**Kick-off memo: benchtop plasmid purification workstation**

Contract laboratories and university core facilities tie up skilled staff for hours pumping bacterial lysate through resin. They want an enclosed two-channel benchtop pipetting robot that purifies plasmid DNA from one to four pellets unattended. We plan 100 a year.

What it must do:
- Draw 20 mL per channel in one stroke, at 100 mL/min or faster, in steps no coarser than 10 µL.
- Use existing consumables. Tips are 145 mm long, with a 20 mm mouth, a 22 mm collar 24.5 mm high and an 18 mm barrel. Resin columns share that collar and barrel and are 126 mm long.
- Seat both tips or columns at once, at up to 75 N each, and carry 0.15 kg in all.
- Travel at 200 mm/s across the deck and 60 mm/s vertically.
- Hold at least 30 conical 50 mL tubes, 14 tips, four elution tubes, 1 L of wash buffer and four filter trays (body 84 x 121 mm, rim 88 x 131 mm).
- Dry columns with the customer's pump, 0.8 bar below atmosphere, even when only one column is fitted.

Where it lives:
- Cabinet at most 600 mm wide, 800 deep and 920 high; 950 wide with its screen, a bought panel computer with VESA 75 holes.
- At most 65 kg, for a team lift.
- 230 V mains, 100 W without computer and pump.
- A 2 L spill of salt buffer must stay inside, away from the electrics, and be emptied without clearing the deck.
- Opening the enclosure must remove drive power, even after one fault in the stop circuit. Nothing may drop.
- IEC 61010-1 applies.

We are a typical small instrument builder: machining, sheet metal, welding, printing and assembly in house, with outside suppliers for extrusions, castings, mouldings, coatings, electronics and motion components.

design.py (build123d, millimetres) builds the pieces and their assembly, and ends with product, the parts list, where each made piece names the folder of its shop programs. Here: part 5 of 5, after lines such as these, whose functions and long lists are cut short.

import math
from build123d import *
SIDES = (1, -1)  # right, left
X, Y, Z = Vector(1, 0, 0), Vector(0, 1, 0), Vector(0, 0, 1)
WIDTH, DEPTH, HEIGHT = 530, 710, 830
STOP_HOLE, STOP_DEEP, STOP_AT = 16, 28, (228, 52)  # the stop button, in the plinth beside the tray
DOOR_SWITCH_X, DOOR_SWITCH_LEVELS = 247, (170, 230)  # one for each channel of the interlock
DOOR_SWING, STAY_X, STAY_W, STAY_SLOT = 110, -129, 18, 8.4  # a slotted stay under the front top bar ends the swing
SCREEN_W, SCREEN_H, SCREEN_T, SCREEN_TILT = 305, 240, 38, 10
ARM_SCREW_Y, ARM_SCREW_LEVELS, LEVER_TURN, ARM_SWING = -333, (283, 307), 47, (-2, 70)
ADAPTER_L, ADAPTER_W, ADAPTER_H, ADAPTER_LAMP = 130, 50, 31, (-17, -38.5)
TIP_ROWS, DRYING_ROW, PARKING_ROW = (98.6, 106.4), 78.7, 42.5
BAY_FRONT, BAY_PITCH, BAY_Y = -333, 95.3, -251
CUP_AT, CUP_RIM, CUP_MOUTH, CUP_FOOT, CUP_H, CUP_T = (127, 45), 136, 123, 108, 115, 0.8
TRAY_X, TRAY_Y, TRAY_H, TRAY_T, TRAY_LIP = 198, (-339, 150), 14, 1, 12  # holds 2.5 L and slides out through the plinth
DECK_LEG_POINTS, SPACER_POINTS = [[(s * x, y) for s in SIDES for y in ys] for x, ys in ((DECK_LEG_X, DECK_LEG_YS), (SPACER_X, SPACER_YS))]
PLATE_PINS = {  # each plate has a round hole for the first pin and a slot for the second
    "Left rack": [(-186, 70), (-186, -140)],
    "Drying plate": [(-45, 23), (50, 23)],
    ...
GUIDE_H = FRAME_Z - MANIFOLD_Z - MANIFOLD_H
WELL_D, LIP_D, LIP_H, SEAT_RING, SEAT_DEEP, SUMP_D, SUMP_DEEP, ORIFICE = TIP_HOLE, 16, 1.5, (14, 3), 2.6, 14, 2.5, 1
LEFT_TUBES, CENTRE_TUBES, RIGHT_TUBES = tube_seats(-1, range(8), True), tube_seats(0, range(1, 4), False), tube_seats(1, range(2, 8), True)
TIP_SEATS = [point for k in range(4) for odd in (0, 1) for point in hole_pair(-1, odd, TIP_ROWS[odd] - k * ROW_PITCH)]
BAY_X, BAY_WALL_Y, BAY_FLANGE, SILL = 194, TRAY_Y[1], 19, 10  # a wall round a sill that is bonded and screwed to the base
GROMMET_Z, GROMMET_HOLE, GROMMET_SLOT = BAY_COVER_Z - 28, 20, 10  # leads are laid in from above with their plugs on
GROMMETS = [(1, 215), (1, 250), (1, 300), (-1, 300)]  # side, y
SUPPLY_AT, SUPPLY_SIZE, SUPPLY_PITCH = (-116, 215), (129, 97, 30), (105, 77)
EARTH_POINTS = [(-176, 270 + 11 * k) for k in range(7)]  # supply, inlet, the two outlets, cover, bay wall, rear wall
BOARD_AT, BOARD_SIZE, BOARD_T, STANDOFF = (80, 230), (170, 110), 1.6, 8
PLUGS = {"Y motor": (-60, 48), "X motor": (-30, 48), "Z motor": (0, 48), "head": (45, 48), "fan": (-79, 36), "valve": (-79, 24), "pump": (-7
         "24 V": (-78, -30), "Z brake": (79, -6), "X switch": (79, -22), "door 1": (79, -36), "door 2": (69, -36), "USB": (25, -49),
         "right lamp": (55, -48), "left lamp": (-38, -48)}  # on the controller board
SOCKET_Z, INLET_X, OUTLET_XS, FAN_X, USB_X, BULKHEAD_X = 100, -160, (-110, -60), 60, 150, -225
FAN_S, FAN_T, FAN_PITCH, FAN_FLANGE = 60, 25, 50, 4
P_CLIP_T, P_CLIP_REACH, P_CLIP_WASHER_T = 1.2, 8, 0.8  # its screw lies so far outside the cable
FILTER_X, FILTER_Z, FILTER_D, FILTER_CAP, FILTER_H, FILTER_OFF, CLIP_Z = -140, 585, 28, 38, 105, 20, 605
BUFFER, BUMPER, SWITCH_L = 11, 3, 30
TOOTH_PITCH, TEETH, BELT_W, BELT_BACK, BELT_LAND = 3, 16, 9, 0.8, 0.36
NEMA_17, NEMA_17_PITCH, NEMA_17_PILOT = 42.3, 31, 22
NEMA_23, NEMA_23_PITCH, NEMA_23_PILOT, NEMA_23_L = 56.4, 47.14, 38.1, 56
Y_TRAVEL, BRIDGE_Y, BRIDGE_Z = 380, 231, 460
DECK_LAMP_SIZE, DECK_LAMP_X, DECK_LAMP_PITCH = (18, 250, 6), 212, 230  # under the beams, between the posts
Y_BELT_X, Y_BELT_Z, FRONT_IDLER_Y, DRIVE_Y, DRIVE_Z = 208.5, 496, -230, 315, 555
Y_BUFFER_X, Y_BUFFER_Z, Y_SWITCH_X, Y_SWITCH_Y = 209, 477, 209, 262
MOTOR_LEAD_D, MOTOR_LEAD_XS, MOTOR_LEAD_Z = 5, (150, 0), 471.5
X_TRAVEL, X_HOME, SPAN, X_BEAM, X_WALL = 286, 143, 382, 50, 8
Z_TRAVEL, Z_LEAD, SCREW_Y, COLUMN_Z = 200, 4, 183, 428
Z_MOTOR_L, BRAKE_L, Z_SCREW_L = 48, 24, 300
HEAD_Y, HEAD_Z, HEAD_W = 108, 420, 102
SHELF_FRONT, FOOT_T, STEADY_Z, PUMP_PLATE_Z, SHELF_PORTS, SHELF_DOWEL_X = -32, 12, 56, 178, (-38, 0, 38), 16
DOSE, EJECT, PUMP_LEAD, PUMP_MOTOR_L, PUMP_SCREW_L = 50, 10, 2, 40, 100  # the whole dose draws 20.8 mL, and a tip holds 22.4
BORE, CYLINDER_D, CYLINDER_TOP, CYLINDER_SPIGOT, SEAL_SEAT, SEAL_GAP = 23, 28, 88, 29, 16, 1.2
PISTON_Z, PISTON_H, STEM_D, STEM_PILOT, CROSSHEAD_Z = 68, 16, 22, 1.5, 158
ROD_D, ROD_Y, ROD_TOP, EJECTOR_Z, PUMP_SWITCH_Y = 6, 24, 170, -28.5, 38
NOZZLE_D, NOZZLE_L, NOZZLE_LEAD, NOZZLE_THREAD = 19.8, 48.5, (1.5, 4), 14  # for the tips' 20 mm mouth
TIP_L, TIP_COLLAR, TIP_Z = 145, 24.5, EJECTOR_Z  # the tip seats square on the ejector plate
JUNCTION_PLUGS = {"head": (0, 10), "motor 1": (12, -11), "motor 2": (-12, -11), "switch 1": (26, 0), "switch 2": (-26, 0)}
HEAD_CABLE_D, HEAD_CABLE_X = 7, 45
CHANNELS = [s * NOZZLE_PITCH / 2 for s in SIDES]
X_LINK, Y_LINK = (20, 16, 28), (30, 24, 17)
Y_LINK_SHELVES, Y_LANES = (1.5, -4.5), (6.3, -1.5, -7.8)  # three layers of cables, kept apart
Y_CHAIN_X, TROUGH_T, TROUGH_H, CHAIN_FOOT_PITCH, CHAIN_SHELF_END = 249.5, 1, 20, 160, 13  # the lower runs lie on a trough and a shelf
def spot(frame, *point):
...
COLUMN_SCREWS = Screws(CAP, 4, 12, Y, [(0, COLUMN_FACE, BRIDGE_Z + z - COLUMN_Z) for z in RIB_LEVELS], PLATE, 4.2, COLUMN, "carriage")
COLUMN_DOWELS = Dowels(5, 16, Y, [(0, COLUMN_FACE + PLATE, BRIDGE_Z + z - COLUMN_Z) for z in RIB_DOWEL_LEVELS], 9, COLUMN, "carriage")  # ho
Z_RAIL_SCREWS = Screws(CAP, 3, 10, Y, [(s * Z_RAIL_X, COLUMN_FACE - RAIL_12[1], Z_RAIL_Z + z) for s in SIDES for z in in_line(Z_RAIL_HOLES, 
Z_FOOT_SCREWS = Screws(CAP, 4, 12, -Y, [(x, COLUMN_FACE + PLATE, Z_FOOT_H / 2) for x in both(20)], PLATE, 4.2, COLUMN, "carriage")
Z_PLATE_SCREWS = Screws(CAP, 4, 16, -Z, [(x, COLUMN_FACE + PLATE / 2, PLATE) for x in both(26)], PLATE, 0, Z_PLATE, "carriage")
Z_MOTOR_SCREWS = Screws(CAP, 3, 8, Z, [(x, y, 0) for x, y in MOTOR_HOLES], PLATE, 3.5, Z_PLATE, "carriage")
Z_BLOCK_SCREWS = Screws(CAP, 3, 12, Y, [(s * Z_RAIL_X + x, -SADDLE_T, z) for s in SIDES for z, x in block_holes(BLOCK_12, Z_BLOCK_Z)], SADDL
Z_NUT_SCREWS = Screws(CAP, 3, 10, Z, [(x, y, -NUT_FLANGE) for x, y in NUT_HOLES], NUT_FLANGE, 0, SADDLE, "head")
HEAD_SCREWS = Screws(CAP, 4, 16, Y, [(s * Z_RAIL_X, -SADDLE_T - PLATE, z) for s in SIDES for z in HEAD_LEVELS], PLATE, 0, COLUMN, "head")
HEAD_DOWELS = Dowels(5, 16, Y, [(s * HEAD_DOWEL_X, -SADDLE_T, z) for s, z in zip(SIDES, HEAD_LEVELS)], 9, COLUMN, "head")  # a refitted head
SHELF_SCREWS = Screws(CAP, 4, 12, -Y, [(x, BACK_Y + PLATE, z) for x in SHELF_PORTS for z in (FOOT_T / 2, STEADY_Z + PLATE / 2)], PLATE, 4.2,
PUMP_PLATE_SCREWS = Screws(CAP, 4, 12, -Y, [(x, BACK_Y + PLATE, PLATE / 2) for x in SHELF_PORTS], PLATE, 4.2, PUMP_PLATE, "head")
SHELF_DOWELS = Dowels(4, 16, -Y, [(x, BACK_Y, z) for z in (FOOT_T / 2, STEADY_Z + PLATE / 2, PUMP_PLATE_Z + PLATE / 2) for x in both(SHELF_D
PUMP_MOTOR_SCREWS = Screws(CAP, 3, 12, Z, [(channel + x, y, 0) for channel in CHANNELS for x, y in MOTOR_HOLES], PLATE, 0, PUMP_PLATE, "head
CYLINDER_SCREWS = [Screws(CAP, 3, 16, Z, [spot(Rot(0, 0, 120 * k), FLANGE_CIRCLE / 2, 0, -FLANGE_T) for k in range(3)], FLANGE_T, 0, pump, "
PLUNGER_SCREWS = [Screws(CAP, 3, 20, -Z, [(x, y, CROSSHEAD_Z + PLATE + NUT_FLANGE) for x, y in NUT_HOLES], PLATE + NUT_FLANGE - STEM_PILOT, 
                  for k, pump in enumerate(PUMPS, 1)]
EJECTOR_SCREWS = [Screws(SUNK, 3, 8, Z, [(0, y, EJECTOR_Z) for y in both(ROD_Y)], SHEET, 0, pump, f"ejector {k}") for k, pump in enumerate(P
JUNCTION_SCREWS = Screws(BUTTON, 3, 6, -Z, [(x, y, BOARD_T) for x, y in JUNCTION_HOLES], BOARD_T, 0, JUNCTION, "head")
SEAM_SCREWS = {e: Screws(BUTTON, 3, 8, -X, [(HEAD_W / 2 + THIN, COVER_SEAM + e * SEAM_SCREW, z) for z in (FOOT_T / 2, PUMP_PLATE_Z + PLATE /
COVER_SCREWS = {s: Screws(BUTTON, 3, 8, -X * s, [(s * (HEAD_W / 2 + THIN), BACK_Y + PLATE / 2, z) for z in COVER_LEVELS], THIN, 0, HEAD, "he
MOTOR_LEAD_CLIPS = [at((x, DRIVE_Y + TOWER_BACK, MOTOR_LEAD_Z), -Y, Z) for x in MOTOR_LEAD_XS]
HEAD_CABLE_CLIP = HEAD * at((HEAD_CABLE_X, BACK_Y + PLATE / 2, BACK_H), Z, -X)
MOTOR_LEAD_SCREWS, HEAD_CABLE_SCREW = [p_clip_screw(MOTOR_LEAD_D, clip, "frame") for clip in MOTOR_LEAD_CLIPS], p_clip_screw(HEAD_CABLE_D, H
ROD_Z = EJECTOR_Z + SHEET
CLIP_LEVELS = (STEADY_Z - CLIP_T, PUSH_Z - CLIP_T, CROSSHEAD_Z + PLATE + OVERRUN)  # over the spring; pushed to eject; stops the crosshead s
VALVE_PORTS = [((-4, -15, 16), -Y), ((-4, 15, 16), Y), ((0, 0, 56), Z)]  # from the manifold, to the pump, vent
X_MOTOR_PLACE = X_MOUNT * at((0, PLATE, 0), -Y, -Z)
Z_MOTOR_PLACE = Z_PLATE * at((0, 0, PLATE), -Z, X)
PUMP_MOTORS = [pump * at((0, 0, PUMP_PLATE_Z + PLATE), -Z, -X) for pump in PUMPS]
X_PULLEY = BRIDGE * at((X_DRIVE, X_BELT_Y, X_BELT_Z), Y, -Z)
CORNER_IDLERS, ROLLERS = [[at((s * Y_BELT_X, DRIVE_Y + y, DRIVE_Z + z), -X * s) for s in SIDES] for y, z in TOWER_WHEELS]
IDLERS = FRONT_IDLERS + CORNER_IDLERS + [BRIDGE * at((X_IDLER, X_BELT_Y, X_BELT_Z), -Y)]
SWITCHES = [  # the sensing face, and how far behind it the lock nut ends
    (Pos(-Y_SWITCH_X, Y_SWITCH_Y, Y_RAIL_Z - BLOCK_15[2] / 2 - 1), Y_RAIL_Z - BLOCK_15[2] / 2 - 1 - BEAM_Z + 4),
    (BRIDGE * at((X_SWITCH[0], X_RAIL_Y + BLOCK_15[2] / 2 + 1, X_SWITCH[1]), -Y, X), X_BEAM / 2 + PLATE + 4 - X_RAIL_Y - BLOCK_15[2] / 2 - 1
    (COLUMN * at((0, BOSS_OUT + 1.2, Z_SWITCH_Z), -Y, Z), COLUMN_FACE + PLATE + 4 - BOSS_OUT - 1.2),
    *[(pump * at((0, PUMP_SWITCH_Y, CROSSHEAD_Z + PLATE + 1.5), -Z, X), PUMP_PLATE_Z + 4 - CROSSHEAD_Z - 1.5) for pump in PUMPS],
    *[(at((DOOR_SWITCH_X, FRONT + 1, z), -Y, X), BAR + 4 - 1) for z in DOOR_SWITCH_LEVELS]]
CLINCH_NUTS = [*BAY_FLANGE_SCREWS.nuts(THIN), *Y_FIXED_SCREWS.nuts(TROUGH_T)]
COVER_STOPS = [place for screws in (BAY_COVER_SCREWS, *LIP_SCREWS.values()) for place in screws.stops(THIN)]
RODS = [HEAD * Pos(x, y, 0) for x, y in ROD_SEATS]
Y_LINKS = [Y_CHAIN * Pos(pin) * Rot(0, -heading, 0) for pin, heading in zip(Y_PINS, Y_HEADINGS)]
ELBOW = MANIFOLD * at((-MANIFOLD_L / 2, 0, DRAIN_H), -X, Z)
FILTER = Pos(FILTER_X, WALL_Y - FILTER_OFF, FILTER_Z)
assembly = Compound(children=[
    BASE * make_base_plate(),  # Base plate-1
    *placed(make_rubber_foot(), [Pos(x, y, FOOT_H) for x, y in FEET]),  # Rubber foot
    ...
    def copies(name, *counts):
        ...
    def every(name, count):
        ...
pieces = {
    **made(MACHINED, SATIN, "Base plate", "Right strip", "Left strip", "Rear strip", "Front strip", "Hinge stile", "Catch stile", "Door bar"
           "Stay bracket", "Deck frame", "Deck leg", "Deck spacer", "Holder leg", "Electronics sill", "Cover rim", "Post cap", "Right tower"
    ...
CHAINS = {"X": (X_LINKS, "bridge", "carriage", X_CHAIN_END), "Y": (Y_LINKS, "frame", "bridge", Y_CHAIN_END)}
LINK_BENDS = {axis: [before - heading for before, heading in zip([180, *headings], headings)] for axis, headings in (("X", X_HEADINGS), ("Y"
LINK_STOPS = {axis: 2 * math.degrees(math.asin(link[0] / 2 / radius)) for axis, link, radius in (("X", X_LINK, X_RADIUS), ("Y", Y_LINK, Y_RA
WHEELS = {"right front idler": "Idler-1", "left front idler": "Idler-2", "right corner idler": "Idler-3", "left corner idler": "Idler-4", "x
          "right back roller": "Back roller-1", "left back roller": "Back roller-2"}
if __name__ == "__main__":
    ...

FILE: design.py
    bodies = {
        "frame": ["Base plate-1"],
        "door": ["Hinge stile-1", "Catch stile-1", "Door pane-1", *every("Door bar", 2), *every("Flanged bush", 2), *copies("Magnet", 2, 3, 4),
                 "Stay bracket-1", "Stay pivot sleeve-1", "Stay washer-1"],
        "stay": ["Door stay-1"],
        "tray": ["Drip tray-1", "Tray front-1", "Tray back-1"],
        "screen arm": ["Arm link-1", "Screen mount-1", "Washer-1", "Panel computer-1", "Touch screen-1", *every("Case screw", 5)],
        "bridge": ["X beam-1", "X rail-1", "X motor mount-1", "X motor-1", "X motor stator-1", "X idler mount-1", "Idler sleeve-5", "X belt-1", "Chain shelf-1", "Chain arm-1",
                   "X chain fixed end-1", "Y chain moving end-1", "Home switch-2", "Switch nut-2", *every("Bridge end", 2), *every("Y rail block", 4), *every("Belt clamp", 4),
                   *copies("Bumper", 2, 3), *every("Chain foot", 2)],
        "carriage": ["Column base-1", "Belt clamp-5", "Z column-1", "Z foot-1", "Z bearing outer ring-1", "Z motor plate-1", "Z motor-1", "Z motor stator-1", "Chain bracket-1",
                     "X chain moving end-1", "Home switch-3", "Switch nut-3", *every("X rail block", 2), *every("Z rail", 2), *copies("Buffer", 5, 6), *copies("Bumper", 4, 5)],
        "head": ["Z saddle-1", "Z lead nut-1", "Head back plate-1", "Head foot plate-1", "Steady plate-1", "Pump motor plate-1", "Junction board-1", "Head cover-1", "Head side panel-1",
                 *[copy for name in ("Z rail block", "Pump motor", "Pump motor stator", "Pump cylinder", "Nozzle", "Nozzle face seal", "Aerosol filter") for copy in every(name, 2)],
                 *every("Tip seal", 4), *copies("Standoff", 7, 8, 9, 10), *copies("Home switch", 4, 5), *copies("Switch nut", 4, 5), *every("Ejector spring", 4),
                 "Head cable clip-1", "Clip washer-3"],
        "y drive": ["Y motor shaft-1", *[copy for name in ("Cross shaft", "Shaft set screw", "Coupling", "Stub shaft", "Shaft circlip", "Y pulley", "Pulley set screw") for copy in every(name, 2)],
                    *every("Tower bearing inner ring", 4), *every("Coupling cap", 4)],
        "x drive": ["X motor shaft-1", "X pulley-1", "Pulley set screw-3"],
        "z screw": ["Z lead screw-1", "Z bearing inner ring-1"],
        **{name: [wheel] for name, wheel in WHEELS.items()},
        **{f"{axis} link {k}": [f"{axis} chain link-{k}"] for axis, chain in CHAINS.items() for k in range(1, len(chain[0]) + 1)},
    }
    for k in (1, 2):
        pair = (2 * k - 1, 2 * k)
        bodies[f"plunger {k}"] = [f"Piston-{k}", f"Crosshead-{k}", f"Pump lead nut-{k}", f"Piston seal-{k}", *copies("Flanged bush", 2 * k + 1, 2 * k + 2)]
        bodies[f"pump screw {k}"] = [f"Pump lead screw-{k}"]
        bodies[f"ejector {k}"] = [f"Ejector plate-{k}", *copies("Ejector rod", *pair), *copies("Rod circlip", *range(6 * k - 5, 6 * k + 1))]
        bodies[f"tip {k}"] = [f"Pipette tip-{k}"]
    for pattern in Screws.patterns + Dowels.patterns:
        bodies[pattern.body] += pattern.copies

    TOWER_OF = {1: "Right tower-1", 2: "Left tower-1"}
    GANTRY_POST_COPIES = [*every("Chain post", 2), *every("Gantry post", 2)]
    SHELVES = ["Head foot plate-1", "Steady plate-1", "Pump motor plate-1"]

    def pressed(names, seats):
        return [[name, seat, "press"] for name, seat in zip(names, seats, strict=True)]

    joins = [
        ["Pivot dowel-1", "Hinge block-1", "press"], ["Magnet-1", "Catch post-1", "glue"], *[[magnet, "Catch stile-1", "glue"] for magnet in copies("Magnet", 2, 3, 4)],
        *[[f"Flanged bush-{k}", seat, "press"] for k, seat in enumerate(["Hinge stile-1"] * 2 + ["Crosshead-1"] * 2 + ["Crosshead-2"] * 2, 1)],
        ["Stop pin-1", "Arm foot-1", "press"], ["Earth stud-1", "Electronics cover-1", "press"],
        *pressed(PLATE_DOWELS.copies, ["Deck frame-1"] * 2 * len(PLATE_PINS)), *pressed(POST_FOOT_DOWELS.copies + POST_CAP_DOWELS.copies, GANTRY_POST_COPIES * 2),
        *pressed(COLUMN_DOWELS.copies, ["Column base-1"] * 2), *pressed(SHELF_DOWELS.copies, [plate for plate in SHELVES for _ in SIDES]),
        *pressed(HEAD_DOWELS.copies, ["Z saddle-1"] * 2), *pressed(BRIDGE_DOWELS[1].copies + BRIDGE_DOWELS[-1].copies, ["X beam-1"] * 4),
        *pressed(every("Aerosol filter", 2), every("Nozzle", 2)),
        *pressed(every("Clinch nut", len(CLINCH_NUTS)), ["Electronics wall-1"] * 4 + ["Chain trough-1"] * 2),
        *pressed(every("Clinch standoff", len(COVER_STOPS)), ["Electronics cover-1"] * 5 + ["Electronics wall-1"] * 2),
        ["Tray front-1", "Drip tray-1", "weld"], ["Tray back-1", "Drip tray-1", "weld"],
        ["Electronics sill-1", "Base plate-1", "glue"], ["Cover gasket-1", "Electronics cover-1", "glue"],  # the sill is bedded in adhesive sealant
        *[[rim, "Electronics cover-1", "glue"] for rim in every("Cover rim", 2)], ["Hose plug-1", "Plinth-1", "snap"],
        *[[f"{name}-1", "Deck frame-1", "rests"] for name in PLATE_PINS],
        ["Wash cup-1", "Rack floor-1", "rests"], *[[leg, "Rack floor-1", "rests"] for leg in every("Holder leg", 4)],
        *[[grommet, "Electronics wall-1", "snap"] for grommet in every("Grommet", len(GROMMETS))],
        *[[socket, "Rear wall-1", "snap"] for socket in ("Mains inlet-1", *every("Mains outlet", 2))],
        ["Vent filter-1", "Filter clip-1", "clamp"], ["Touch screen-1", "Panel computer-1", "glue"],  # the screen comes bonded by its maker
        # Buffers and bumpers are self-adhesive; the bearings' rings are set with retaining compound.
        *[[f"Buffer-{k}", seat, "glue"] for k, seat in enumerate(["Right tower-1", "Y stop-1", "Left tower-1", "Y stop-2"] + ["Z foot-1"] * 2, 1)],
        *[[f"Bumper-{k}", seat, "glue"] for k, seat in enumerate(["Catch post-1", "Bridge end-1", "Bridge end-2"] + ["Z motor plate-1"] * 2, 1)],
        *[[f"Tower bearing outer ring-{k}", TOWER_OF[(k + 1) // 2], "glue"] for k in range(1, 5)],
        *[[f"Tower bearing inner ring-{k}", f"Stub shaft-{(k + 1) // 2}", "glue"] for k in range(1, 5)],
        *[[f"Coupling-{k}", f"{shaft}-{k}", "clamp"] for k in (1, 2) for shaft in ("Cross shaft", "Stub shaft")],
        *[[f"Shaft circlip-{k}", f"Stub shaft-{k}", "snap"] for k in (1, 2)],
        *[[f"Rod circlip-{k}", f"Ejector rod-{(k + 2) // 3}", "snap"] for k in range(1, 13)],
        ["Z bearing outer ring-1", "Z foot-1", "glue"],
        ["Z bearing inner ring-1", "Z lead screw-1", "press"],  # a push fit by hand, in which the screw's end floats
    ]

    def joint(name, kind, on, place, axis, moves=None, **more):
        return {"name": name, "type": kind, "on": on, "moves": moves or name, "at": numbers(place.position), "axis": numbers(axis), **more}

    TIP_OFF = -TIP_Z - NOZZLE_L - 2
    OVER_TIPS = {"x": TIP_SEATS[0][0] - CHANNELS[0] - X_HOME, "y": round(TIP_ROWS[0] - HEAD_Y, 1)}

    joints = [
        joint("y", "slide", "frame", BRIDGE, Y, "bridge", range=[-Y_TRAVEL, 0]),
        joint("x", "slide", "bridge", CARRIAGE, X, "carriage", range=[-X_TRAVEL, 0]),
        joint("z", "slide", "carriage", SADDLE, Z, "head", range=[-Z_TRAVEL, 0], after=OVER_TIPS),  # the whole stroke is for picking up tips, whose collars meet the rack at 197
        joint("door", "hinge", "frame", HINGE, Z, range=[-DOOR_SWING, 0], holds_by="hand"),  # swung by hand, but held shut by its magnets
        joint("stay", "hinge", "door", STAY, Z),
        joint("screen arm", "hinge", "frame", ARM, Z, range=list(ARM_SWING), holds_by=["Arm link-1", "Arm foot-1"]),  # the lever clamps them together
        joint("tray", "slide", "frame", TRAY, Y, range=[TRAY_Y[0] - TRAY_Y[1], 0], comes_out=True, lifts_off=True),
        joint("y drive", "hinge", "frame", Y_MOTOR, X), joint("x drive", "hinge", "bridge", X_PULLEY, Y), joint("z screw", "hinge", "carriage", Z_MOTOR_PLACE, Z),
        *[joint(name, "hinge", "bridge" if name == "x idler" else "frame", place, Y if name == "x idler" else X) for name, place in zip(WHEELS, IDLERS + ROLLERS)],
    ]
    loops, springs = [{"between": ["stay", "frame"], "type": "slot", "at": numbers(STAY_PIN.position), "axis": numbers(Z), "along": numbers(X)}], []
    for k, pump in enumerate(PUMPS, 1):  # past its dose the plunger drives the ejector, which pushes the tip off
        joints += [joint(f"plunger {k}", "slide", "head", pump * Pos(0, 0, CROSSHEAD_Z), Z, range=[-DOSE - EJECT, 0],
                         after={f"tip {k}": TIP_OFF}),
                   joint(f"pump screw {k}", "hinge", "head", PUMP_MOTORS[k - 1], Z),
                   joint(f"ejector {k}", "slide", "head", pump * Pos(0, 0, EJECTOR_Z), Z, range=[-EJECT, 0]),
                   joint(f"tip {k}", "slide", "head", pump * Pos(0, 0, TIP_Z), Z, range=[TIP_OFF, 0], comes_out=True, holds_by=[f"Tip seal-{2 * k - 1}", f"Pipette tip-{k}"])]
    for k, rod in enumerate(RODS, 1):
        springs.append({"copy": f"Ejector spring-{k}", "from": ["head", numbers(spot(rod, 0, 0, FOOT_T))], "to": [f"ejector {(k + 1) // 2}", numbers(spot(rod, 0, 0, CLIP_LEVELS[0]))]})
    for axis, (links, fixed, moving, end) in CHAINS.items():
        pin = Plane(end).y_dir
        joints += [joint(f"{axis} link {k}", "hinge", f"{axis} link {k - 1}" if k > 1 else fixed, link, pin, limp=True, range=numbers((-bend, LINK_STOPS[axis] - bend)))
                   for k, (link, bend) in enumerate(zip(links, LINK_BENDS[axis]), 1)]  # one way only, from straight to the chain's radius; the links' stops are left out
        loops.append({"between": [f"{axis} link {len(links)}", moving], "at": numbers(end.position), "axis": numbers(pin)})

    TURN = 360 / (TEETH * TOOTH_PITCH)  # degrees of a pulley for each mm
    couples = [
        {"follows": "y drive", "drive": "y", "ratio": TURN, "between": ["Y pulley-1", "Belt clamp-1"], "belt": "Y belt-1"},
        {"follows": "x drive", "drive": "x", "ratio": -TURN, "between": ["X pulley-1", "Belt clamp-5"], "belt": "X belt-1"},
        {"follows": "x idler", "drive": "x drive", "between": ["Idler-5", "X pulley-1"], "belt": "X belt-1"},
        *[{"follows": f"{side} {wheel}", "drive": "y drive", "between": [WHEELS[f"{side} {wheel}"], f"Y pulley-{k}"], "belt": f"Y belt-{k}", "crossed": wheel == "back roller"}
          for k, side in enumerate(("right", "left"), 1) for wheel in ("front idler", "corner idler", "back roller")],
        {"follows": "z screw", "drive": "z", "ratio": -360 / Z_LEAD, "between": ["Z lead screw-1", "Z lead nut-1"], "unit": True},
        *[{"follows": f"pump screw {k}", "drive": f"plunger {k}", "ratio": -360 / PUMP_LEAD, "between": [f"Pump lead screw-{k}", f"Pump lead nut-{k}"], "unit": True} for k in (1, 2)],
    ]

    # Order of assembly. Set screws, and every screw and nut of the gantry and the head, go in with medium threadlocker; the pump relay sits on thermal paste.
    # The pistons' rings, the lead screws and the ejector rods get PTFE grease.
    def put(names, way=None, travel=30, **more):
        names = [names] if isinstance(names, str) else names
        return {"put": names, **({"from": numbers(way), "travel": travel} if way is not None else {}), **more}

    def drive_in(*patterns):
        return [put(screws.copies, screws.out, screws.length + screws.sink + 2) for screws in patterns]

    def press_in(*patterns):
        return [put(dowels.copies, dowels.out, dowels.length) for dowels in patterns]

    def group(name, *steps):
        return {"group": name, "steps": list(steps)}

    def y_side(s):
        k = 1 if s > 0 else 2
        inward, name = -X * s, "Right" if s > 0 else "Left"
        bearings = [[f"Tower bearing {ring_name} ring-{count}" for ring_name in ("outer", "inner")] for count in (2 * k - 1, 2 * k)]
        return group(
            f"{name} side", put(f"{name} Y beam-1"), put(f"Y rail-{k}", inward, 40), *drive_in(Y_RAIL_SCREWS[s]), put(copies("Y rail block", 2 * k - 1, 2 * k), Y, 110),
            put(f"Y stop-{k}", inward, 40), *drive_in(Y_STOP_SCREWS[s]), put(f"Belt tensioner-{k}", inward, 40), *drive_in(TENSIONER_SCREWS[s]),
            put([f"Idler-{k}", f"Idler sleeve-{k}"], inward), *drive_in(FRONT_IDLER_SCREW[s]),
            put(TOWER_OF[k], Y), *drive_in(TOWER_SCREWS[s]), put(f"Buffer-{2 * k - 1}", inward), put(f"Buffer-{2 * k}", Y, 5),
            *([put("Home switch-1", -Z, 12), put("Switch nut-1", -Z, 25)] if s < 0 else []),
            put(bearings[0], -inward, 10), put(bearings[1], inward), put(f"Stub shaft-{k}", -inward, 70), put(f"Shaft circlip-{k}", -Z, 14),
            put(f"Y pulley-{k}", inward, 40), put(f"Pulley set screw-{k}", Z, 4),
            put([f"Idler-{k + 2}", f"Idler sleeve-{k + 2}"], inward), put([f"Back roller-{k}", f"Roller sleeve-{k}"], inward),
            put(f"Bridge end-{k}", inward, 40), *drive_in(Y_BLOCK_SCREWS[s]), put(f"Bumper-{k + 1}", inward, 10), put(f"Y belt-{k}", in_place="threaded"),
            put(f"Tower cover-{k}", inward), *drive_in(WHEEL_SCREWS[s], TOWER_COVER_SCREWS[s]),
            put(copies("Belt clamp", 2 * k - 1, 2 * k), path=[[0, 0, 3], numbers(inward * 30)]), *drive_in(*CLAMP_SCREWS[2 * k - 2:2 * k]),
            put(f"Beam cap-{k}", -Y), *drive_in(END_CAP_SCREWS[s]), put(f"Deck lamp-{k}", -Z), *drive_in(DECK_LAMP_SCREWS[s]))

    def gantry_post(k):
        return [group(f"Post {k + 1}", put(GANTRY_POST_COPIES[k]), put(POST_FOOT_DOWELS.copies[k], -Z, 10), put(POST_CAP_DOWELS.copies[k], Z, 10), put(f"Post cap-{k + 1}", Z, 20),
                      *drive_in(POST_CAP_SCREWS[k])), put(f"@Post {k + 1}", Z, 160)]

    def plunger(k):
        return group(f"Plunger {k}", put(f"Crosshead-{k}"), put(copies("Flanged bush", 2 * k + 1, 2 * k + 2), -Z, 10), put(f"Pump lead nut-{k}", Z, 15), put(f"Piston-{k}", -Z, 10),
                     *drive_in(PLUNGER_SCREWS[k - 1]), put(f"Piston seal-{k}", -Z, 20))

    def cylinder(k):
        return group(f"Cylinder {k}", put(f"Pump cylinder-{k}"), put(f"Nozzle face seal-{k}", -Z, 10), put(f"Nozzle-{k}", -Z, 20), put(copies("Tip seal", 2 * k - 1, 2 * k), -Z, 20),
                     put(f"Aerosol filter-{k}", -Z, 12))

    def dowelled(k):
        """A shelf of the head gets its dowels on the bench, and slides on and off the back plate with them."""
        return [put(SHELVES[k]), put(SHELF_DOWELS.copies[2 * k:2 * k + 2], Y, 20)]

    def earth_lead(k, way):
        return [put(name, way, 10) for name in (f"Earth lug-{len(EARTH_POINTS) + k}", f"Lock washer-{len(EARTH_POINTS) + 2 + k}", f"Earth nut-{k}")]

    def chain(axis):  # its links snap together
        return [put(f"{axis} chain link-{k}", in_place="opened") for k in range(1, len(CHAINS[axis][0]) + 1)]

    order = [
        put("Base plate-1"), put(every("Rubber foot", 4), -Z), *drive_in(FOOT_SCREWS),
        put("Electronics sill-1", Z), *drive_in(SILL_SCREWS),
        put("Power supply-1", Z), put("Pump relay-1", Z), put(every("Earth lug", len(EARTH_POINTS)), Z), put("Vacuum valve-1", Z), put(every("Standoff", 6), Z, 10), put("Controller board-1", Z),
        put(every("Lock washer", len(EARTH_POINTS) + 2), Z), *drive_in(SUPPLY_SCREWS, RELAY_SCREWS, EARTH_SCREWS, VALVE_SCREWS, BOARD_SCREWS),
        group("Bay wall", put("Electronics wall-1"), put(every("Clinch nut", 4), -Y, 5), put("Clinch standoff-6", -X, 6), put("Clinch standoff-7", X, 6),
              *drive_in(BAY_STUD), *earth_lead(2, X)),
        put("@Bay wall", Z, 60), *drive_in(*BAY_WALL_SCREWS.values()),
        *[put(f"Grommet-{k}", X * s, 10) for k, (s, _) in enumerate(GROMMETS, 1)],
        group("Drying station", put("Drying manifold-1"), put("Hose elbow-1", -X, 10), put(every("Column seal", 2), Z, 10), put("Column guide-1", Z), *drive_in(MANIFOLD_SCREWS)),
        group("Deck", put("Deck frame-1"), *press_in(PLATE_DOWELS), put("@Drying station", -Z), *drive_in(GUIDE_SCREWS), put(every("Deck spacer", len(SPACER_POINTS)), -Z), *drive_in(SPACER_SCREWS),
              put("Rack floor-1", -Z), *drive_in(RACK_SCREWS), put(every("Deck leg", len(DECK_LEG_POINTS)), -Z), *drive_in(DECK_LEG_SCREWS)),
        put("@Deck", Z, 160), *drive_in(DECK_FOOT_SCREWS), put([f"{name}-1" for name in PLATE_PINS], Z, 10), put("Wash cup-1", Z, 110),
        group("Holder", put("Holder top-1"), put(every("Holder leg", 4), -Z), *drive_in(LEG_SCREWS)), put("@Holder", Z, 110),
        *[step for k in range(len(GANTRY_POSTS)) for step in gantry_post(k)], *drive_in(POST_FOOT_SCREWS),
        y_side(1), put("@Right side", Z), y_side(-1), put("@Left side", Z), *drive_in(*BEAM_SCREWS.values()),
        group("X drive", put(["X motor-1", "X motor stator-1", "X motor shaft-1"]), put("X pulley-1", -Y), put("Pulley set screw-3", -Z, 20), put("X motor mount-1", -Y, 40),
              *drive_in(X_MOTOR_SCREWS), put("Home switch-2", -Y), put("Switch nut-2", Y, 45)),
        group("Bridge", put("X beam-1"), put("X rail-1", Z), *drive_in(X_RAIL_SCREWS), put(every("X rail block", 2), X, 100), put("Column base-1", Z), *drive_in(X_BLOCK_SCREWS),
              *press_in(COLUMN_DOWELS), put("@X drive", Y), *drive_in(X_MOUNT_SCREWS),
              put("X idler mount-1", Y), *drive_in(IDLER_MOUNT_SCREWS), put(["Idler-5", "Idler sleeve-5"], -Y), *drive_in(X_IDLER_SCREW), put("X belt-1", in_place="threaded"),
              put("Belt clamp-5", path=[[0, 0, 3], [-40, 0, 0], [0, -60, 0]]), *drive_in(CLAMP_SCREWS[-1]), put(every("Chain foot", 2), Y), *drive_in(CHAIN_FOOT_SCREWS),
              put("Chain shelf-1", Z), *drive_in(CHAIN_SHELF_SCREWS)),
        put("@Bridge", -Z, 120), *press_in(*BRIDGE_DOWELS.values()), *drive_in(*BRIDGE_SCREWS.values()),
        group("Tie", put("Rear tie-1"), put(every("Motor lead clip", 2), -Y), put(every("Clip washer", 2), -Y), *drive_in(*MOTOR_LEAD_SCREWS)), put("@Tie", Y), *drive_in(*TIE_SCREWS.values()),
        group("Y drive", put("Y motor plate-1"), put(["Y motor-1", "Y motor stator-1", "Y motor shaft-1"], -X), *drive_in(Y_MOTOR_SCREWS), put("Cross shaft-1", X), put("Cross shaft-2", -X),
              put(every("Shaft set screw", 2), Z, 10)),
        put("@Y drive", Z, 110), *drive_in(Y_PLATE_SCREWS), put(every("Coupling", 2), -Z, 20), put(every("Coupling cap", 4), Z, 15),
        group("Saddle", put("Z saddle-1"), *press_in(HEAD_DOWELS)),
        group("Z unit", put("Z column-1"), put(every("Z rail", 2), -Y), *drive_in(Z_RAIL_SCREWS), put(every("Z rail block", 2), Z, 60), put("Z foot-1", -Y), *drive_in(Z_FOOT_SCREWS),
              put(["Z bearing outer ring-1", "Z bearing inner ring-1"], Z, 10), put(copies("Buffer", 5, 6), Z, 10), put("@Saddle", -Y), *drive_in(Z_BLOCK_SCREWS),
              put("Z lead nut-1", -Z, 15), *drive_in(Z_NUT_SCREWS), put("Home switch-3", Y), put("Switch nut-3", Y, 25), put("Chain bracket-1", Y), *drive_in(CHAIN_BRACKET_SCREWS)),
        put("@Z unit", -Y), *drive_in(COLUMN_SCREWS),
        group("Z drive", put("Z motor plate-1"), put(["Z motor-1", "Z motor stator-1", "Z lead screw-1"], Z, Z_SCREW_L), *drive_in(Z_MOTOR_SCREWS), put(copies("Bumper", 4, 5), -Z, 10)),
        put("@Z drive", Z, Z_SCREW_L), *drive_in(Z_PLATE_SCREWS),
        plunger(1), plunger(2), cylinder(1), cylinder(2), group("Foot", *dowelled(0)), group("Steady", *dowelled(1)),
        group("Pump drive", *dowelled(2), *[put([f"Pump motor-{k}", f"Pump motor stator-{k}", f"Pump lead screw-{k}"], Z, PUMP_SCREW_L) for k in (1, 2)],
              *drive_in(PUMP_MOTOR_SCREWS), put(copies("Home switch", 4, 5), Z), put(copies("Switch nut", 4, 5), Z, 15), *[put(f"@Plunger {k}", -Z, PUMP_SCREW_L) for k in (1, 2)]),
        # For a piston's ring the head stays on its saddle: with the cover and the ejector plate off, three screws free the cylinder.
        group("Pump head", put("Head back plate-1"), *[put(name, -Y, 100) for name in ("@Foot", "@Steady", "@Pump drive")], *drive_in(SHELF_SCREWS, PUMP_PLATE_SCREWS),
              put(every("Ejector spring", 2), X), put(copies("Ejector spring", 3, 4), -X), put(every("Ejector rod", 4), -Z, ROD_TOP - ROD_Z),
              put(every("Rod circlip", 6), X, 12), put(copies("Rod circlip", *range(7, 13)), -X, 12),
              *[put(f"@Cylinder {k}", -Z, CYLINDER_TOP - ROD_Z + 5) for k in (1, 2)], *drive_in(*CYLINDER_SCREWS), put(every("Ejector plate", 2), -Z, 30), *drive_in(*EJECTOR_SCREWS),
              put(copies("Standoff", 7, 8, 9, 10), -Y, 10), put("Junction board-1", -Y), *drive_in(JUNCTION_SCREWS),
              put("Head cable clip-1", Z), put("Clip washer-3", Z), *drive_in(HEAD_CABLE_SCREW),
              put(every("Pipette tip", 2), -Z, 25)),  # in use the head picks its tips from the rack
        put("@Pump head", -Y), *drive_in(HEAD_SCREWS), put("Head cover-1", -Y, 140), put("Head side panel-1", path=[[3, 0, 0], [0, -140, 0]]), *drive_in(*COVER_SCREWS.values(), *SEAM_SCREWS.values()),
        put("X chain fixed end-1", Z), put("X chain moving end-1", Z), *drive_in(X_FIXED_SCREWS, X_MOVING_SCREWS), *chain("X"),
        group("Trough", put("Chain trough-1"), put(copies("Clinch nut", 5, 6), -Z, 5), put("Y chain fixed end-1", Z), *drive_in(Y_FIXED_SCREWS)), put("@Trough", X), *drive_in(TROUGH_SCREWS),
        put("Chain arm-1", Z), *drive_in(CHAIN_ARM_SCREWS), put("Y chain moving end-1", Z), *drive_in(Y_MOVING_SCREWS), *chain("Y"),
        put(["Right rear post-1", "Left rear post-1", "Catch post-1", "Hinge post-1"], Z), *drive_in(POST_SCREWS),
        put(every("Side top bar", 2), Z), put(every("Cross top bar", 2), Z), *drive_in(*SIDE_RAIL_SCREWS.values(), *CROSS_RAIL_SCREWS.values()),
        put(every("Door switch", 2), -Y), put(copies("Switch nut", 6, 7), Y, 10), put(["Magnet-1", "Bumper-1"], -Y, 10),
        group("Back", put("Rear wall-1"), put(["Mains inlet-1", *every("Mains outlet", 2), "USB socket-1", "Bulkhead union-1"], Y), put(["USB socket nut-1", "Bulkhead nut-1"], -Y, 25),
              put(["Fan-1", "Filter clip-1"], -Y), *drive_in(FAN_SCREWS, CLIP_SCREW),
              *[put(copies("Fan nut", k, k + 1), path=[[0, -8, 0], numbers(X * s * 15)]) for k, s in zip((1, 3), SIDES)], *drive_in(WALL_STUD), *earth_lead(3, -Y), put("Vent filter-1", Z, 45)),
        put("@Back", Y, 50), *drive_in(WALL_SCREWS, WALL_FOOT_SCREWS, BAY_FLANGE_SCREWS),
        # Every lead is laid and plugged with the bay open from above; its cover comes in over the deck afterwards, and goes out that way for service.
        group("Bay cover", put("Electronics cover-1"), put(every("Clinch standoff", 5), -Y, 6), put("Earth stud-1", Z, 12), *earth_lead(1, -Z), put("Cover gasket-1", Y, 10), put(every("Cover rim", 2), Z, 20)),
        put("@Bay cover", path=[[0, 0, 30], [0, -300, 0]]), *drive_in(BAY_COVER_SCREWS, *LIP_SCREWS.values()),
        group("Front", put("Plinth-1"), put("Stop button-1", -Y, 40), put("Stop button nut-1", Y, 35), put("Hose plug-1", -Y, 10)), put("@Front", -Y), *drive_in(PLINTH_SCREWS),
        group("Tray", put("Drip tray-1"), put("Tray front-1", -Y, 10), put("Tray back-1", Y, 10)), put("@Tray", -Y, 500),
        group("Lower pivot", put("Hinge block-1"), put("Pivot dowel-1", Z, 15)),
        group("Door", put("Hinge stile-1"), put("Flanged bush-1", -Z, 10), put("Flanged bush-2", Z, 10), put(every("Door bar", 2), X), *drive_in(DOOR_SCREWS[-1]),
              put("Door pane-1", X, WIDTH), put("Catch stile-1", X), *drive_in(DOOR_SCREWS[1]), put(copies("Magnet", 2, 3, 4), Y, 10),
              put("Stay bracket-1", Y), *drive_in(STAY_BRACKET_SCREWS), put("@Lower pivot", -Z, 15)),
        put("@Door", -Y, 40), *drive_in(HINGE_SCREWS), put("Top window-1", Z), group("Pivot strip", put("Left strip-1"), put("Pivot pin-1", -Z, 10), *drive_in(PIVOT_SCREW)), put("@Pivot strip", Z, 15),
        put("Right strip-1", Z), put(["Rear strip-1", "Front strip-1"], Z), *drive_in(CORNER_SCREWS, STRIP_SCREWS),
        *[put(names, path=[[0, 0, -20], [0, 60, 0]])  # through the open sides
          for names in (["Stay pivot sleeve-1", "Stay guide sleeve-1"], "Door stay-1", every("Stay washer", 2), *[screws.copies for screws in STAY_SCREWS])],
        put("Side panel-1", X), put("Side panel-2", -X), put(every("Panel washer", 6), X), put(copies("Panel washer", *range(7, 13)), -X), *drive_in(*PANEL_SCREWS.values()),
        put("Arm foot-1", X), *drive_in(ARM_SCREWS), put("Stop pin-1", Z, 15), put("Arm link-1", Z), put("Key washer-1", Z, 10), put("Clamping lever-1", Z, 45),
        group("Screen", put(["Panel computer-1", "Touch screen-1"]), put(every("Case screw", 5), Plane(SCREEN).z_dir, 8), put("Screen mount-1", Y), *drive_in(VESA_SCREWS)),
        put("@Screen", Z), put("Washer-1", Z), *drive_in(MOUNT_SCREW),
        put(["Mains adapter-1", "Adapter lamp-1"], Z),
    ]

    def cable(d, finish, *legs):
        """Each leg is a body with the points that the cable passes on it; it runs smoothly through them all."""
        points = [(body, Vector(point)) for body, *run in legs for point in run]
        ways = [(points[min(k + 1, len(points) - 1)][1] - points[k][1]).normalized() + (points[k][1] - points[max(k - 1, 0)][1]).normalized() if 0 < k < len(points) - 1
                else points[max(k, 1)][1] - points[max(k, 1) - 1][1] for k in range(len(points))]
        return {"d": d, "finish": finish, "through": [[body, numbers(point), numbers(way.normalized())] for (body, point), way in zip(points, ways)]}

    def plug(name, board=BOARD, plugs=PLUGS):
        """Out of a plug on a board."""
        return [spot(board, *plugs[name], BOARD_T + z) for z in (1, 14)]

    def head_plug(name):
        return plug(name, JUNCTION, JUNCTION_PLUGS)

    def grommet(k, y=0, z=0):
        """Out through a grommet of the electronics wall."""
        s, middle = GROMMETS[k]
        return [(s * (BAY_X + x), middle + y, GROMMET_Z + z) for x in both(10)]

    def in_chain(axis, y, z=0):
        """Along a cable chain, so far from its middle; in its ends the layers lie closer, clear of the screws."""
        links, fixed, moving, end = CHAINS[axis]
        pitch = (X_LINK if axis == "X" else Y_LINK)[0]
        return [(fixed, spot(links[0], -1.5 * pitch, y, 0.7 * z), spot(links[0], -0.5 * pitch, y, 0.7 * z)),
                *[(f"{axis} link {k}", spot(link, pitch / 2, y, z)) for k, link in enumerate(links, 1)], (moving, spot(end, pitch / 2, y, 0.7 * z))]

    def to_bridge(name, k, lane, y, layer):
        """From the controller up the rear right post, along the trough, through the Y chain and onto the bridge."""
        inside, x, z, level = plug(name)[1], Y_CHAIN_X - y, Y_LANES[layer], Y_CHAIN.position.Z
        return [("frame", *plug(name), (min(inside.X + 15, 158), (inside.Y + GROMMETS[k][1]) / 2, 128 + lane), *grommet(k, y, lane), (x - 12, GROMMETS[k][1] - y, 162 + lane),
                 (x, 228 - z, 220), (x, 228 - z, level - 50), (x, 190, level - z)), *in_chain("Y", y, z),
                ("bridge", (x, 264 - z / 2, 545 + z), (238, 274 - y, 570 + z), (205, 272 - y, 566 + z))]

    def to_door(k, x):
        """Along the base, outside the right posts, to a door switch."""
        return cable(3, BLACK_LEAD, ("frame", *plug(f"door {k}"), (155 + 5 * k, 255, 125), *grommet(2, 5 * k - 8, -4), (x - 14, 292 + 5 * k, 128), (x, 262, 48), (x, 205, 28), (x, 130, 28),
                                     (x, -170, 28), (x, -200, 28), (x, -235 + 8 * k, 36), (x, -268 + 8 * k, 65), (DOOR_SWITCH_X, -284 + 6 * k, DOOR_SWITCH_LEVELS[k - 1] - 20), *TAILS[4 + k]))

    def to_lamp(s, *inside):
        """Round the outside of a rear post and up to a deck lamp."""
        end = spot(DECK_LAMPS[s], 0, DECK_LAMP_SIZE[1] / 2, -DECK_LAMP_SIZE[2] / 2)
        return cable(3, BLACK_LEAD, ("frame", *inside, (s * 222, 202, 240), (s * 240, 192, 290), (s * 243, 167, 315), (s * 240, 142, 335), (s * 216, 138, 385), end + (0, 9, -12), end + (0, 6, -2), end))

    def to_carriage(y):
        return [("bridge", (150, 267 + y, 548), (95, 263 + y, 529)), *in_chain("X", y)]

    def wire(colour, *points):
        return cable(2.4, f"{colour} plastic", ("frame", *points))

    def terminal(k):
        """Down onto a terminal of the supply: live, neutral, earth, 0 V, 24 V."""
        return [spot(SUPPLY, SUPPLY_SIZE[0] / 2 - 7, 30 - 12 * k, z) for z in (40, 18)]

    def tab(x, across, up=0):
        """Out from the back of a mains socket."""
        return [(x + across, WALL_FACE - behind, SOCKET_Z + up) for behind in (24 if x == INLET_X else 22, 42)]

    def relay(s, e):
        return [spot(RELAY, s * 24, e * 12.7, z) for z in (32, 16)]

    def port(k):
        point, way = VALVE_PORTS[k]
        return [spot(VALVE, *(Vector(point) + way * out)) for out in (8, 18)]

    def lug(k):
        """Out of a ring terminal."""
        return [spot(EARTH_SEATS[k], x, 0, z) for x, z in ((18, 2.2), (30, 6))]

    def in_clip(clip, d):
        return [spot(clip, 0, y, d / 2 + P_CLIP_T) for y in both(6)]

    Z_SOCKET = spot(Z_MOTOR_PLACE, 0, -NEMA_17 / 2 - 6, 4 - Z_MOTOR_L - BRAKE_L)
    X_SOCKET = spot(X_MOTOR_PLACE, 0, -NEMA_17 / 2 - 6, 4 - PUMP_MOTOR_L)
    TAILS = [[spot(place, 0, 0, -SWITCH_L - z) for z in (12, 0)] for place, _ in SWITCHES]
    BLACK_LEAD, WHITE_LEAD, HOSE = "black rubber", "white plastic", "clear"

    # Rails: 230 V 3.6 A from the fused, switched inlet feeds the supply, the computer's outlet and, through the solid state relay, the vacuum pump's outlet.
    # Its tabs take insulated receptacles. The inlet's earth has a screw of its own on the base, and so have the supply, both outlets, the cover, the bay wall and the rear wall.
    # 24 V 4.5 A from the supply feeds the controller, the fan and the two deck lamps (0.17 A each); its 5 V 0.5 A converter feeds the logic.
    # Each door switch holds a relay in (K1, K2) through a contact of the stop button, and the relays' contacts in series feed the motor rail (24 V, 3 A at most):
    # opening the door or pressing the button cuts all five drivers,
    # drops the Z brake, vents the valve and stops the pump. The contacts close on 1.1 A through a resistor, which Q4 bridges once the rail is up.
    # If the rail is shorted, Q4 stays off and the resettable fuse F2 trips; it passes no more than 0.3 A for long, which is the resistor's 2 W.
    # The suppressor D8 keeps the cut-off rail under the drivers' 33 V when the bridge or the carriage is pushed by hand and its motor generates.
    # The controller reads both switches, the point between the contacts and the rail; it won't start after a channel has failed; after a stop it waits for the screen and homes again.
    # Y motor, 2 A: driver U3, its own lead. X motor, 1.7 A: U4, through the Y chain. Z motor, 1.7 A: U5, a white lead through both chains.
    # Z brake, 0.2 A (Q1), and Z home switch, whose lead is spliced in at the brake's plug: the second white lead.
    # Pump motors, 1.2 A (U6, U7), and their home switches: the head cable and the junction board.
    # X and Y home switches, door switches, lamps, valve (Q2), pump relay (Q3) and fan have a lead each. The steppers run open loop.
    # The valve joins the manifold to the waste carboy, which stands outside ahead of the pump as its trap; at rest it breaks the vacuum under the columns with filtered air.
    # The three clear leads are no cables but its hoses, 6 x 4, pushed onto their barbs
    # The computer has 19 V 3.4 A from its own adapter and talks to the controller over the white USB lead.
    cables = [
        cable(HEAD_CABLE_D, BLACK_LEAD, *to_bridge("head", 0, 3, 0, 0), *to_carriage(6),  # its loop under the Z motor is the slack for the head's stroke
              ("carriage", (140, 306, 789), (180, 303, 788), (214, 280, 762), (224, 256, 700), (222, 246, 636), (210, 226, 610), (195, 206, 636)),
              ("head", (189, 198, 696), *in_clip(HEAD_CABLE_CLIP, HEAD_CABLE_D), (184, 128, 720), (163, 106, 708), *head_plug("head")[::-1])),
        cable(4, WHITE_LEAD, *to_bridge("Z motor", 1, 3, -2.3, 2), *to_carriage(-2), ("carriage", (122, 295, 797), (133, 283, 809), (141, 255, 808), Z_SOCKET + (2.5, 16, 0), Z_SOCKET + (2.5, 0, 0))),
        cable(4, WHITE_LEAD, *to_bridge("Z brake", 1, 3, 2.3, 2), *to_carriage(-7), ("carriage", (119, 291, 798), (127, 278, 808), (135, 252, 806), Z_SOCKET + (-2.5, 16, 0), Z_SOCKET + (-2.5, 0, 0))),
        cable(2.5, BLACK_LEAD, ("carriage", *TAILS[2][::-1], (148, 248, 690), (150, 240, 770), Z_SOCKET + (6, 12, -1), Z_SOCKET + (6, 0, 0))),
        cable(4, BLACK_LEAD, *to_bridge("X motor", 0, -3, -2.3, 1), ("bridge", (150, 282, 545), (120, 296, 520), X_SOCKET + (-15, 0, 0), X_SOCKET)),
        cable(3, BLACK_LEAD, *to_bridge("X switch", 0, -3, 2.3, 1), ("bridge", (145, 277, 540), (114, 282, 505), (125, 296, 465), (164, 298, 462), *TAILS[1])),
        cable(MOTOR_LEAD_D, BLACK_LEAD, ("frame", *plug("Y motor"), (50, 290, 100), (150, 299, 146), *grommet(2, 0, 3), (228, 308, 180), (222, 320, 370), (186, 324, 456),
                              *[point for clip in MOTOR_LEAD_CLIPS for point in in_clip(clip, MOTOR_LEAD_D)], (-NEMA_23_L / 2 + 7, DRIVE_Y, 495), (-NEMA_23_L / 2 + 7, DRIVE_Y, DRIVE_Z - NEMA_23 / 2))),
        cable(3, BLACK_LEAD, ("frame", *plug("Y switch"), (-25, 245, 120), (-150, 280, 150), *grommet(3, 2, 2), (-220, 302, 175), (-209, 280, 270), (-Y_SWITCH_X, Y_SWITCH_Y, 370), *TAILS[0])),
        to_door(1, 246), to_door(2, 252),
        *[cable(2, BLACK_LEAD, ("frame", *[spot(STOP_BUTTON, 0, across, -STOP_DEEP - out) for out in (0, 12)], *way, *[point + (-3, 0, 0) for point in TAILS[k]]))
          for k, across, way in ((5, -4, [(243, -286, 130)]), (6, 4, [(236, -282, 130), (241, -284, 195)]))],  # the stop button's contacts, spliced in at the door switches
        to_lamp(1, *plug("right lamp"), (150, 215, 120), *grommet(1, 0, -3), (216, 240, 170)), to_lamp(-1, *plug("left lamp"), (0, 200, 115), (-150, 272, 154), *grommet(3, -3, 3), (-214, 285, 170)),
        cable(3, BLACK_LEAD, ("frame", *plug("valve"), (-25, 256, 114), (-150, 280, 145), *grommet(3, 0, -3), (-226, 290, 115), spot(VALVE, 0, 26, 48), spot(VALVE, 0, 12, 44))),
        cable(2.5, BLACK_LEAD, ("frame", *plug("fan"), (12, 285, 62), (30, 305, 66), spot(FAN, -20, -28, FAN_T + 10), spot(FAN, -20, -28, FAN_T))),
        cable(4, BLACK_LEAD, ("frame", *plug("USB"), (118, 215, 100), (145, 280, 104), (USB_X, WALL_FACE - 38, SOCKET_Z), (USB_X, WALL_FACE - 20, SOCKET_Z))),
        *[lead for k, (pump, s) in enumerate(zip(PUMPS, SIDES), 1) for lead in (
            cable(3, BLACK_LEAD, ("head", *head_plug(f"motor {k}"), spot(pump, 0, -22, 246), spot(pump, 0, -44, 236), spot(pump, 0, -39, 222), spot(pump, 0, -NEMA_17 / 2 - 6, 222))),
            cable(2.5, BLACK_LEAD, ("head", *head_plug(f"switch {k}"), spot(pump, 2 * s, 19, 254), spot(pump, s, 31, 232), *TAILS[2 + k])))],
        wire("red", *plug("24 V"), (-25, 188, 72), *terminal(4)), wire("black", *[point + (0, 5, 0) for point in plug("24 V")], (-25, 199, 72), *terminal(3)),
        wire("red", *plug("pump"), (-6, 262, 66), *relay(1, -1)), wire("black", *[point + (0, 2.5, 0) for point in plug("pump")], (-6, 278, 74), *relay(1, 1)),
        wire("brown", *tab(INLET_X, -4, 17), (-110, 265, 100), *terminal(0)), wire("blue", *tab(INLET_X, 4, 17), (-105, 258, 104), *terminal(1)),
        wire("green", *lug(0), (-130, 270, 66), (-90, 235, 80), *terminal(2)), wire("green", *tab(INLET_X, 0, -12), (-138, 288, 60), *lug(1)[::-1]),
        wire("green", *lug(4), (-120, 310, 36), (-92, 272, 64), (-105, 225, 85), (-150, 225, 115), (-165, 255, 160), (-150, 296, 166), (-128, 294, 168), *lug(7)[::-1]),  # slack to lift the cover
        wire("green", *lug(5), (-134, 321, 42), (-144, 302, 50), (-166, 288, 56), (-182, 293, 60), *lug(8)[::-1]),
        wire("green", *lug(6), (-135, 333, 42), (-146, 326, 56), (-164, 328, 62), (-168, 339, 62), *lug(9)[::-1]),
        wire("brown", *tab(INLET_X, -4, 10), (-110, 288, 92), *relay(-1, -1)), wire("brown", *tab(OUTLET_XS[0], 0, 7), (-85, 300, 84), *relay(-1, 1)),
        wire("blue", *tab(INLET_X, 4, 10), (-135, 298, 102), *tab(OUTLET_XS[0], 0, -7)[::-1]), wire("green", *lug(2), (-125, 297, 70), *tab(OUTLET_XS[0], 5)[::-1]),
        wire("brown", *tab(INLET_X, -8, 14), (-110, 285, 120), *tab(OUTLET_XS[1], 0, 7)[::-1]), wire("blue", *tab(INLET_X, 8, 14), (-105, 292, 112), *tab(OUTLET_XS[1], 0, -7)[::-1]),
        wire("green", *lug(3), (-100, 296, 70), *tab(OUTLET_XS[1], 5)[::-1]),
        cable(6, HOSE, ("frame", spot(ELBOW, 18, 0, 6), (-39, 88, 108), (-48, 118, 118), (-80, 135, 116), (-150, 135, 104), (-228, 133, 82), (-250, 152, 68), (-250, 186, 50), *port(0)[::-1])),
        cable(6, HOSE, ("frame", *port(1), (-232, 297, 72), (BULKHEAD_X, WALL_FACE - 32, SOCKET_Z - 2), (BULKHEAD_X, WALL_FACE - 22, SOCKET_Z))),
        cable(6, HOSE, ("frame", *port(2), (-226, 275, 220), (-180, 336, 390), (-145, 343, 470), (FILTER_X, 342, 525), spot(FILTER, 0, 2, -24), spot(FILTER, 0, 0, -10))),
        cable(4.5, WHITE_LEAD, ("frame", (USB_X, WALL_FACE - 5, SOCKET_Z), (USB_X, 380, 96), (185, 402, 30), (255, 385, 2.3), (285, 320, 2.3), (323, 294, 2.3), (398, 336, 8.5), (445, 307, 4),
                                *[(x, y, 2.3) for x, y in ((470, 223), (463, 164), (494, 123), (568, 115), (606, 89), (577, 49), (516, 7), (482, -56), (509, -118), (543, -199), (519, -267), (456, -295))],
                                (432, -320, 40)), ("screen arm", (430, -340, 160), spot(SCREEN, 10, SCREEN_T + 18, -215), spot(SCREEN, 10, SCREEN_T, -215))),
        cable(6, BLACK_LEAD, ("frame", (OUTLET_XS[1], WALL_FACE + 3, SOCKET_Z), (OUTLET_XS[1], 385, 96), (-25, 420, 25), *[(x, y, 3) for x, y in ((80, 424), (220, 412), (325, 369), (398, 340))],
                              (441, 291, 6), spot(ADAPTER, 0, ADAPTER_L / 2 + 32, ADAPTER_H / 2 - 2), spot(ADAPTER, 0, ADAPTER_L / 2 + 16, ADAPTER_H / 2))),
        cable(4, BLACK_LEAD, ("frame", spot(ADAPTER, 0, -ADAPTER_L / 2 - 16, ADAPTER_H / 2), spot(ADAPTER, 0, -ADAPTER_L / 2 - 30, ADAPTER_H / 2 - 2),
                              *[(x, y, 2) for x, y in ((388, 7), (409, -50), (446, -109), (414, -147), (372, -184), (417, -230), (435, -270), (425, -298))],
                              (408, -322, 40)), ("screen arm", (400, -340, 160), spot(SCREEN, -20, SCREEN_T + 18, -215), spot(SCREEN, -20, SCREEN_T, -215))),
    ]

    def over(x, y):
        return {"x": round(x - X_HOME, 1), "y": round(y - HEAD_Y, 1)}

    def plungers(z):
        return {"plunger 1": z, "plunger 2": z}

    LINK_TRAVEL, LINKS_LAID, LINKS_FREE = 2 * Y_LINK[0], 6, (7, len(Y_LINKS))

    def chains_at(x, y):
        """The links that lie down on the shelf and the trough, and those that follow them round the bend."""
        whole, part = divmod(-y / LINK_TRAVEL, 1)
        bends = zip(LINK_BENDS["Y"], *[[0] * (int(whole) + more) + LINK_BENDS["Y"] for more in (0, 1)])
        return {**{f"X link {k}": round(bend * x / X_TRAVEL, 2) for k, bend in enumerate(LINK_BENDS["X"][:LINKS_LAID], 1)},
                **{f"Y link {k}": round(before + (after - before) * part - drawn, 2) for k, (drawn, before, after) in enumerate(bends, 1) if k not in LINKS_FREE}}

    def glide(start, end, seconds):
        """A straight move of the gantry, a link of the Y chain at a time."""
        run = end["y"] - start["y"]
        parts = [0, *sorted(part for k in range(len(Y_LINKS)) if 0 < (part := (-k * LINK_TRAVEL - start["y"]) / run) < 1), 1]
        places = [{axis: round(start[axis] + (end[axis] - start[axis]) * part, 1) for axis in "xy"} for part in parts[1:]]
        return [{"move": {**place, **chains_at(**place)}, "seconds": round(seconds * (part - before), 2), "steady": True} for place, before, part in zip(places, parts, parts[1:])]

    HOME, AT_CUP, AT_TUBES, AT_BAY = over(X_HOME, HEAD_Y), over(*CUP_AT), over(LEFT_TUBES[8][0] - CHANNELS[0], LEFT_TUBES[8][1]), over(in_line(4, BAY_PITCH)[0], BAY_Y)

    product = {
        "name": "Biotage PhyPrep plasmid purification workstation: an enclosed gantry pipetting robot",
        "yearly": 100,
        "pieces": pieces, "bodies": bodies, "joins": joins, "joints": joints, "loops": loops, "couples": couples, "springs": springs, "cables": cables, "order": order,
        "followers": [{"joint": f"ejector {k}", "between": [f"Rod circlip-{6 * k - 4}", f"Flanged bush-{2 * k + 1}"], "toward": 1} for k in (1, 2)],
        "stops": [{"joint": "door", "at": 0, "between": ["Catch stile-1", "Bumper-1"]}, {"joint": "door", "at": -DOOR_SWING, "between": ["Door stay-1", "Stay guide sleeve-1"]},
                  *[{"joint": "screen arm", "at": end, "between": ["Arm link-1", "Stop pin-1"]} for end in ARM_SWING],
                  {"joint": "tray", "at": 0, "between": ["Tray back-1", "Electronics wall-1"]}],
        "drives": [
            {"joint": "y", "by": ["Y motor stator-1", "Y motor shaft-1"], "rated": 75, "peak": 150, "speed": 200},
            {"joint": "x", "by": ["X motor stator-1", "X motor shaft-1"], "rated": 30, "peak": 55, "speed": 200},
            {"joint": "z", "by": ["Z motor stator-1", "Z lead screw-1"], "rated": 150, "peak": 300, "speed": 60, "brake": True},
            *[{"joint": f"plunger {k}", "by": [f"Pump motor stator-{k}", f"Pump lead screw-{k}"], "rated": 100, "peak": 200, "speed": 5} for k in (1, 2)]],
        "tools": [{"on": "Nozzle-1", "at": numbers(spot(PUMPS[0], 0, 0, -NOZZLE_L)), "payload_kg": 0.15}],
        "beside": ["Mains adapter-1", "Adapter lamp-1"],
        "show": [
            *glide(HOME, AT_CUP, 0.4), {"move": {"z": -170, **plungers(-48)}, "seconds": 0.7}, {"move": plungers(0), "seconds": 0.5}, {"move": {"z": 0}, "seconds": 0.5},
            *glide(AT_CUP, AT_TUBES, 0.8), {"move": {"z": -160}, "seconds": 0.5}, {"move": plungers(-24), "seconds": 0.3}, {"move": {"z": 0}, "seconds": 0.5},
            *glide(AT_TUBES, AT_BAY, 0.5), {"move": {"z": -110}, "seconds": 0.4}, {"move": plungers(-48), "seconds": 0.3}, {"move": {"z": 0, **plungers(0)}, "seconds": 0.5},
            *glide(AT_BAY, HOME, 1.2)],
        "spec": {"grams": 51500, "size": [None, None, HEIGHT], "volts": 230, "watts": 100, "mates": [["Screen mount-1", "VESA 75"]],
                 "flows": [{"of": "air", "bar": 0.8, "in": numbers(spot(GUIDE, x, 0, GUIDE_H - 1)), "out": numbers(spot(ELBOW, 17, 0, 6)), "bore": ORIFICE}
                           for x in CHANNELS],  # the 0.8 bar are a vacuum, and a resin column closes each well against its O-ring
                 "loads": [{"on": "Nozzle-1", "newtons": 75, "way": [0, 0, 1]}, {"on": "Nozzle-2", "newtons": 75, "way": [0, 0, 1]}]},
    }
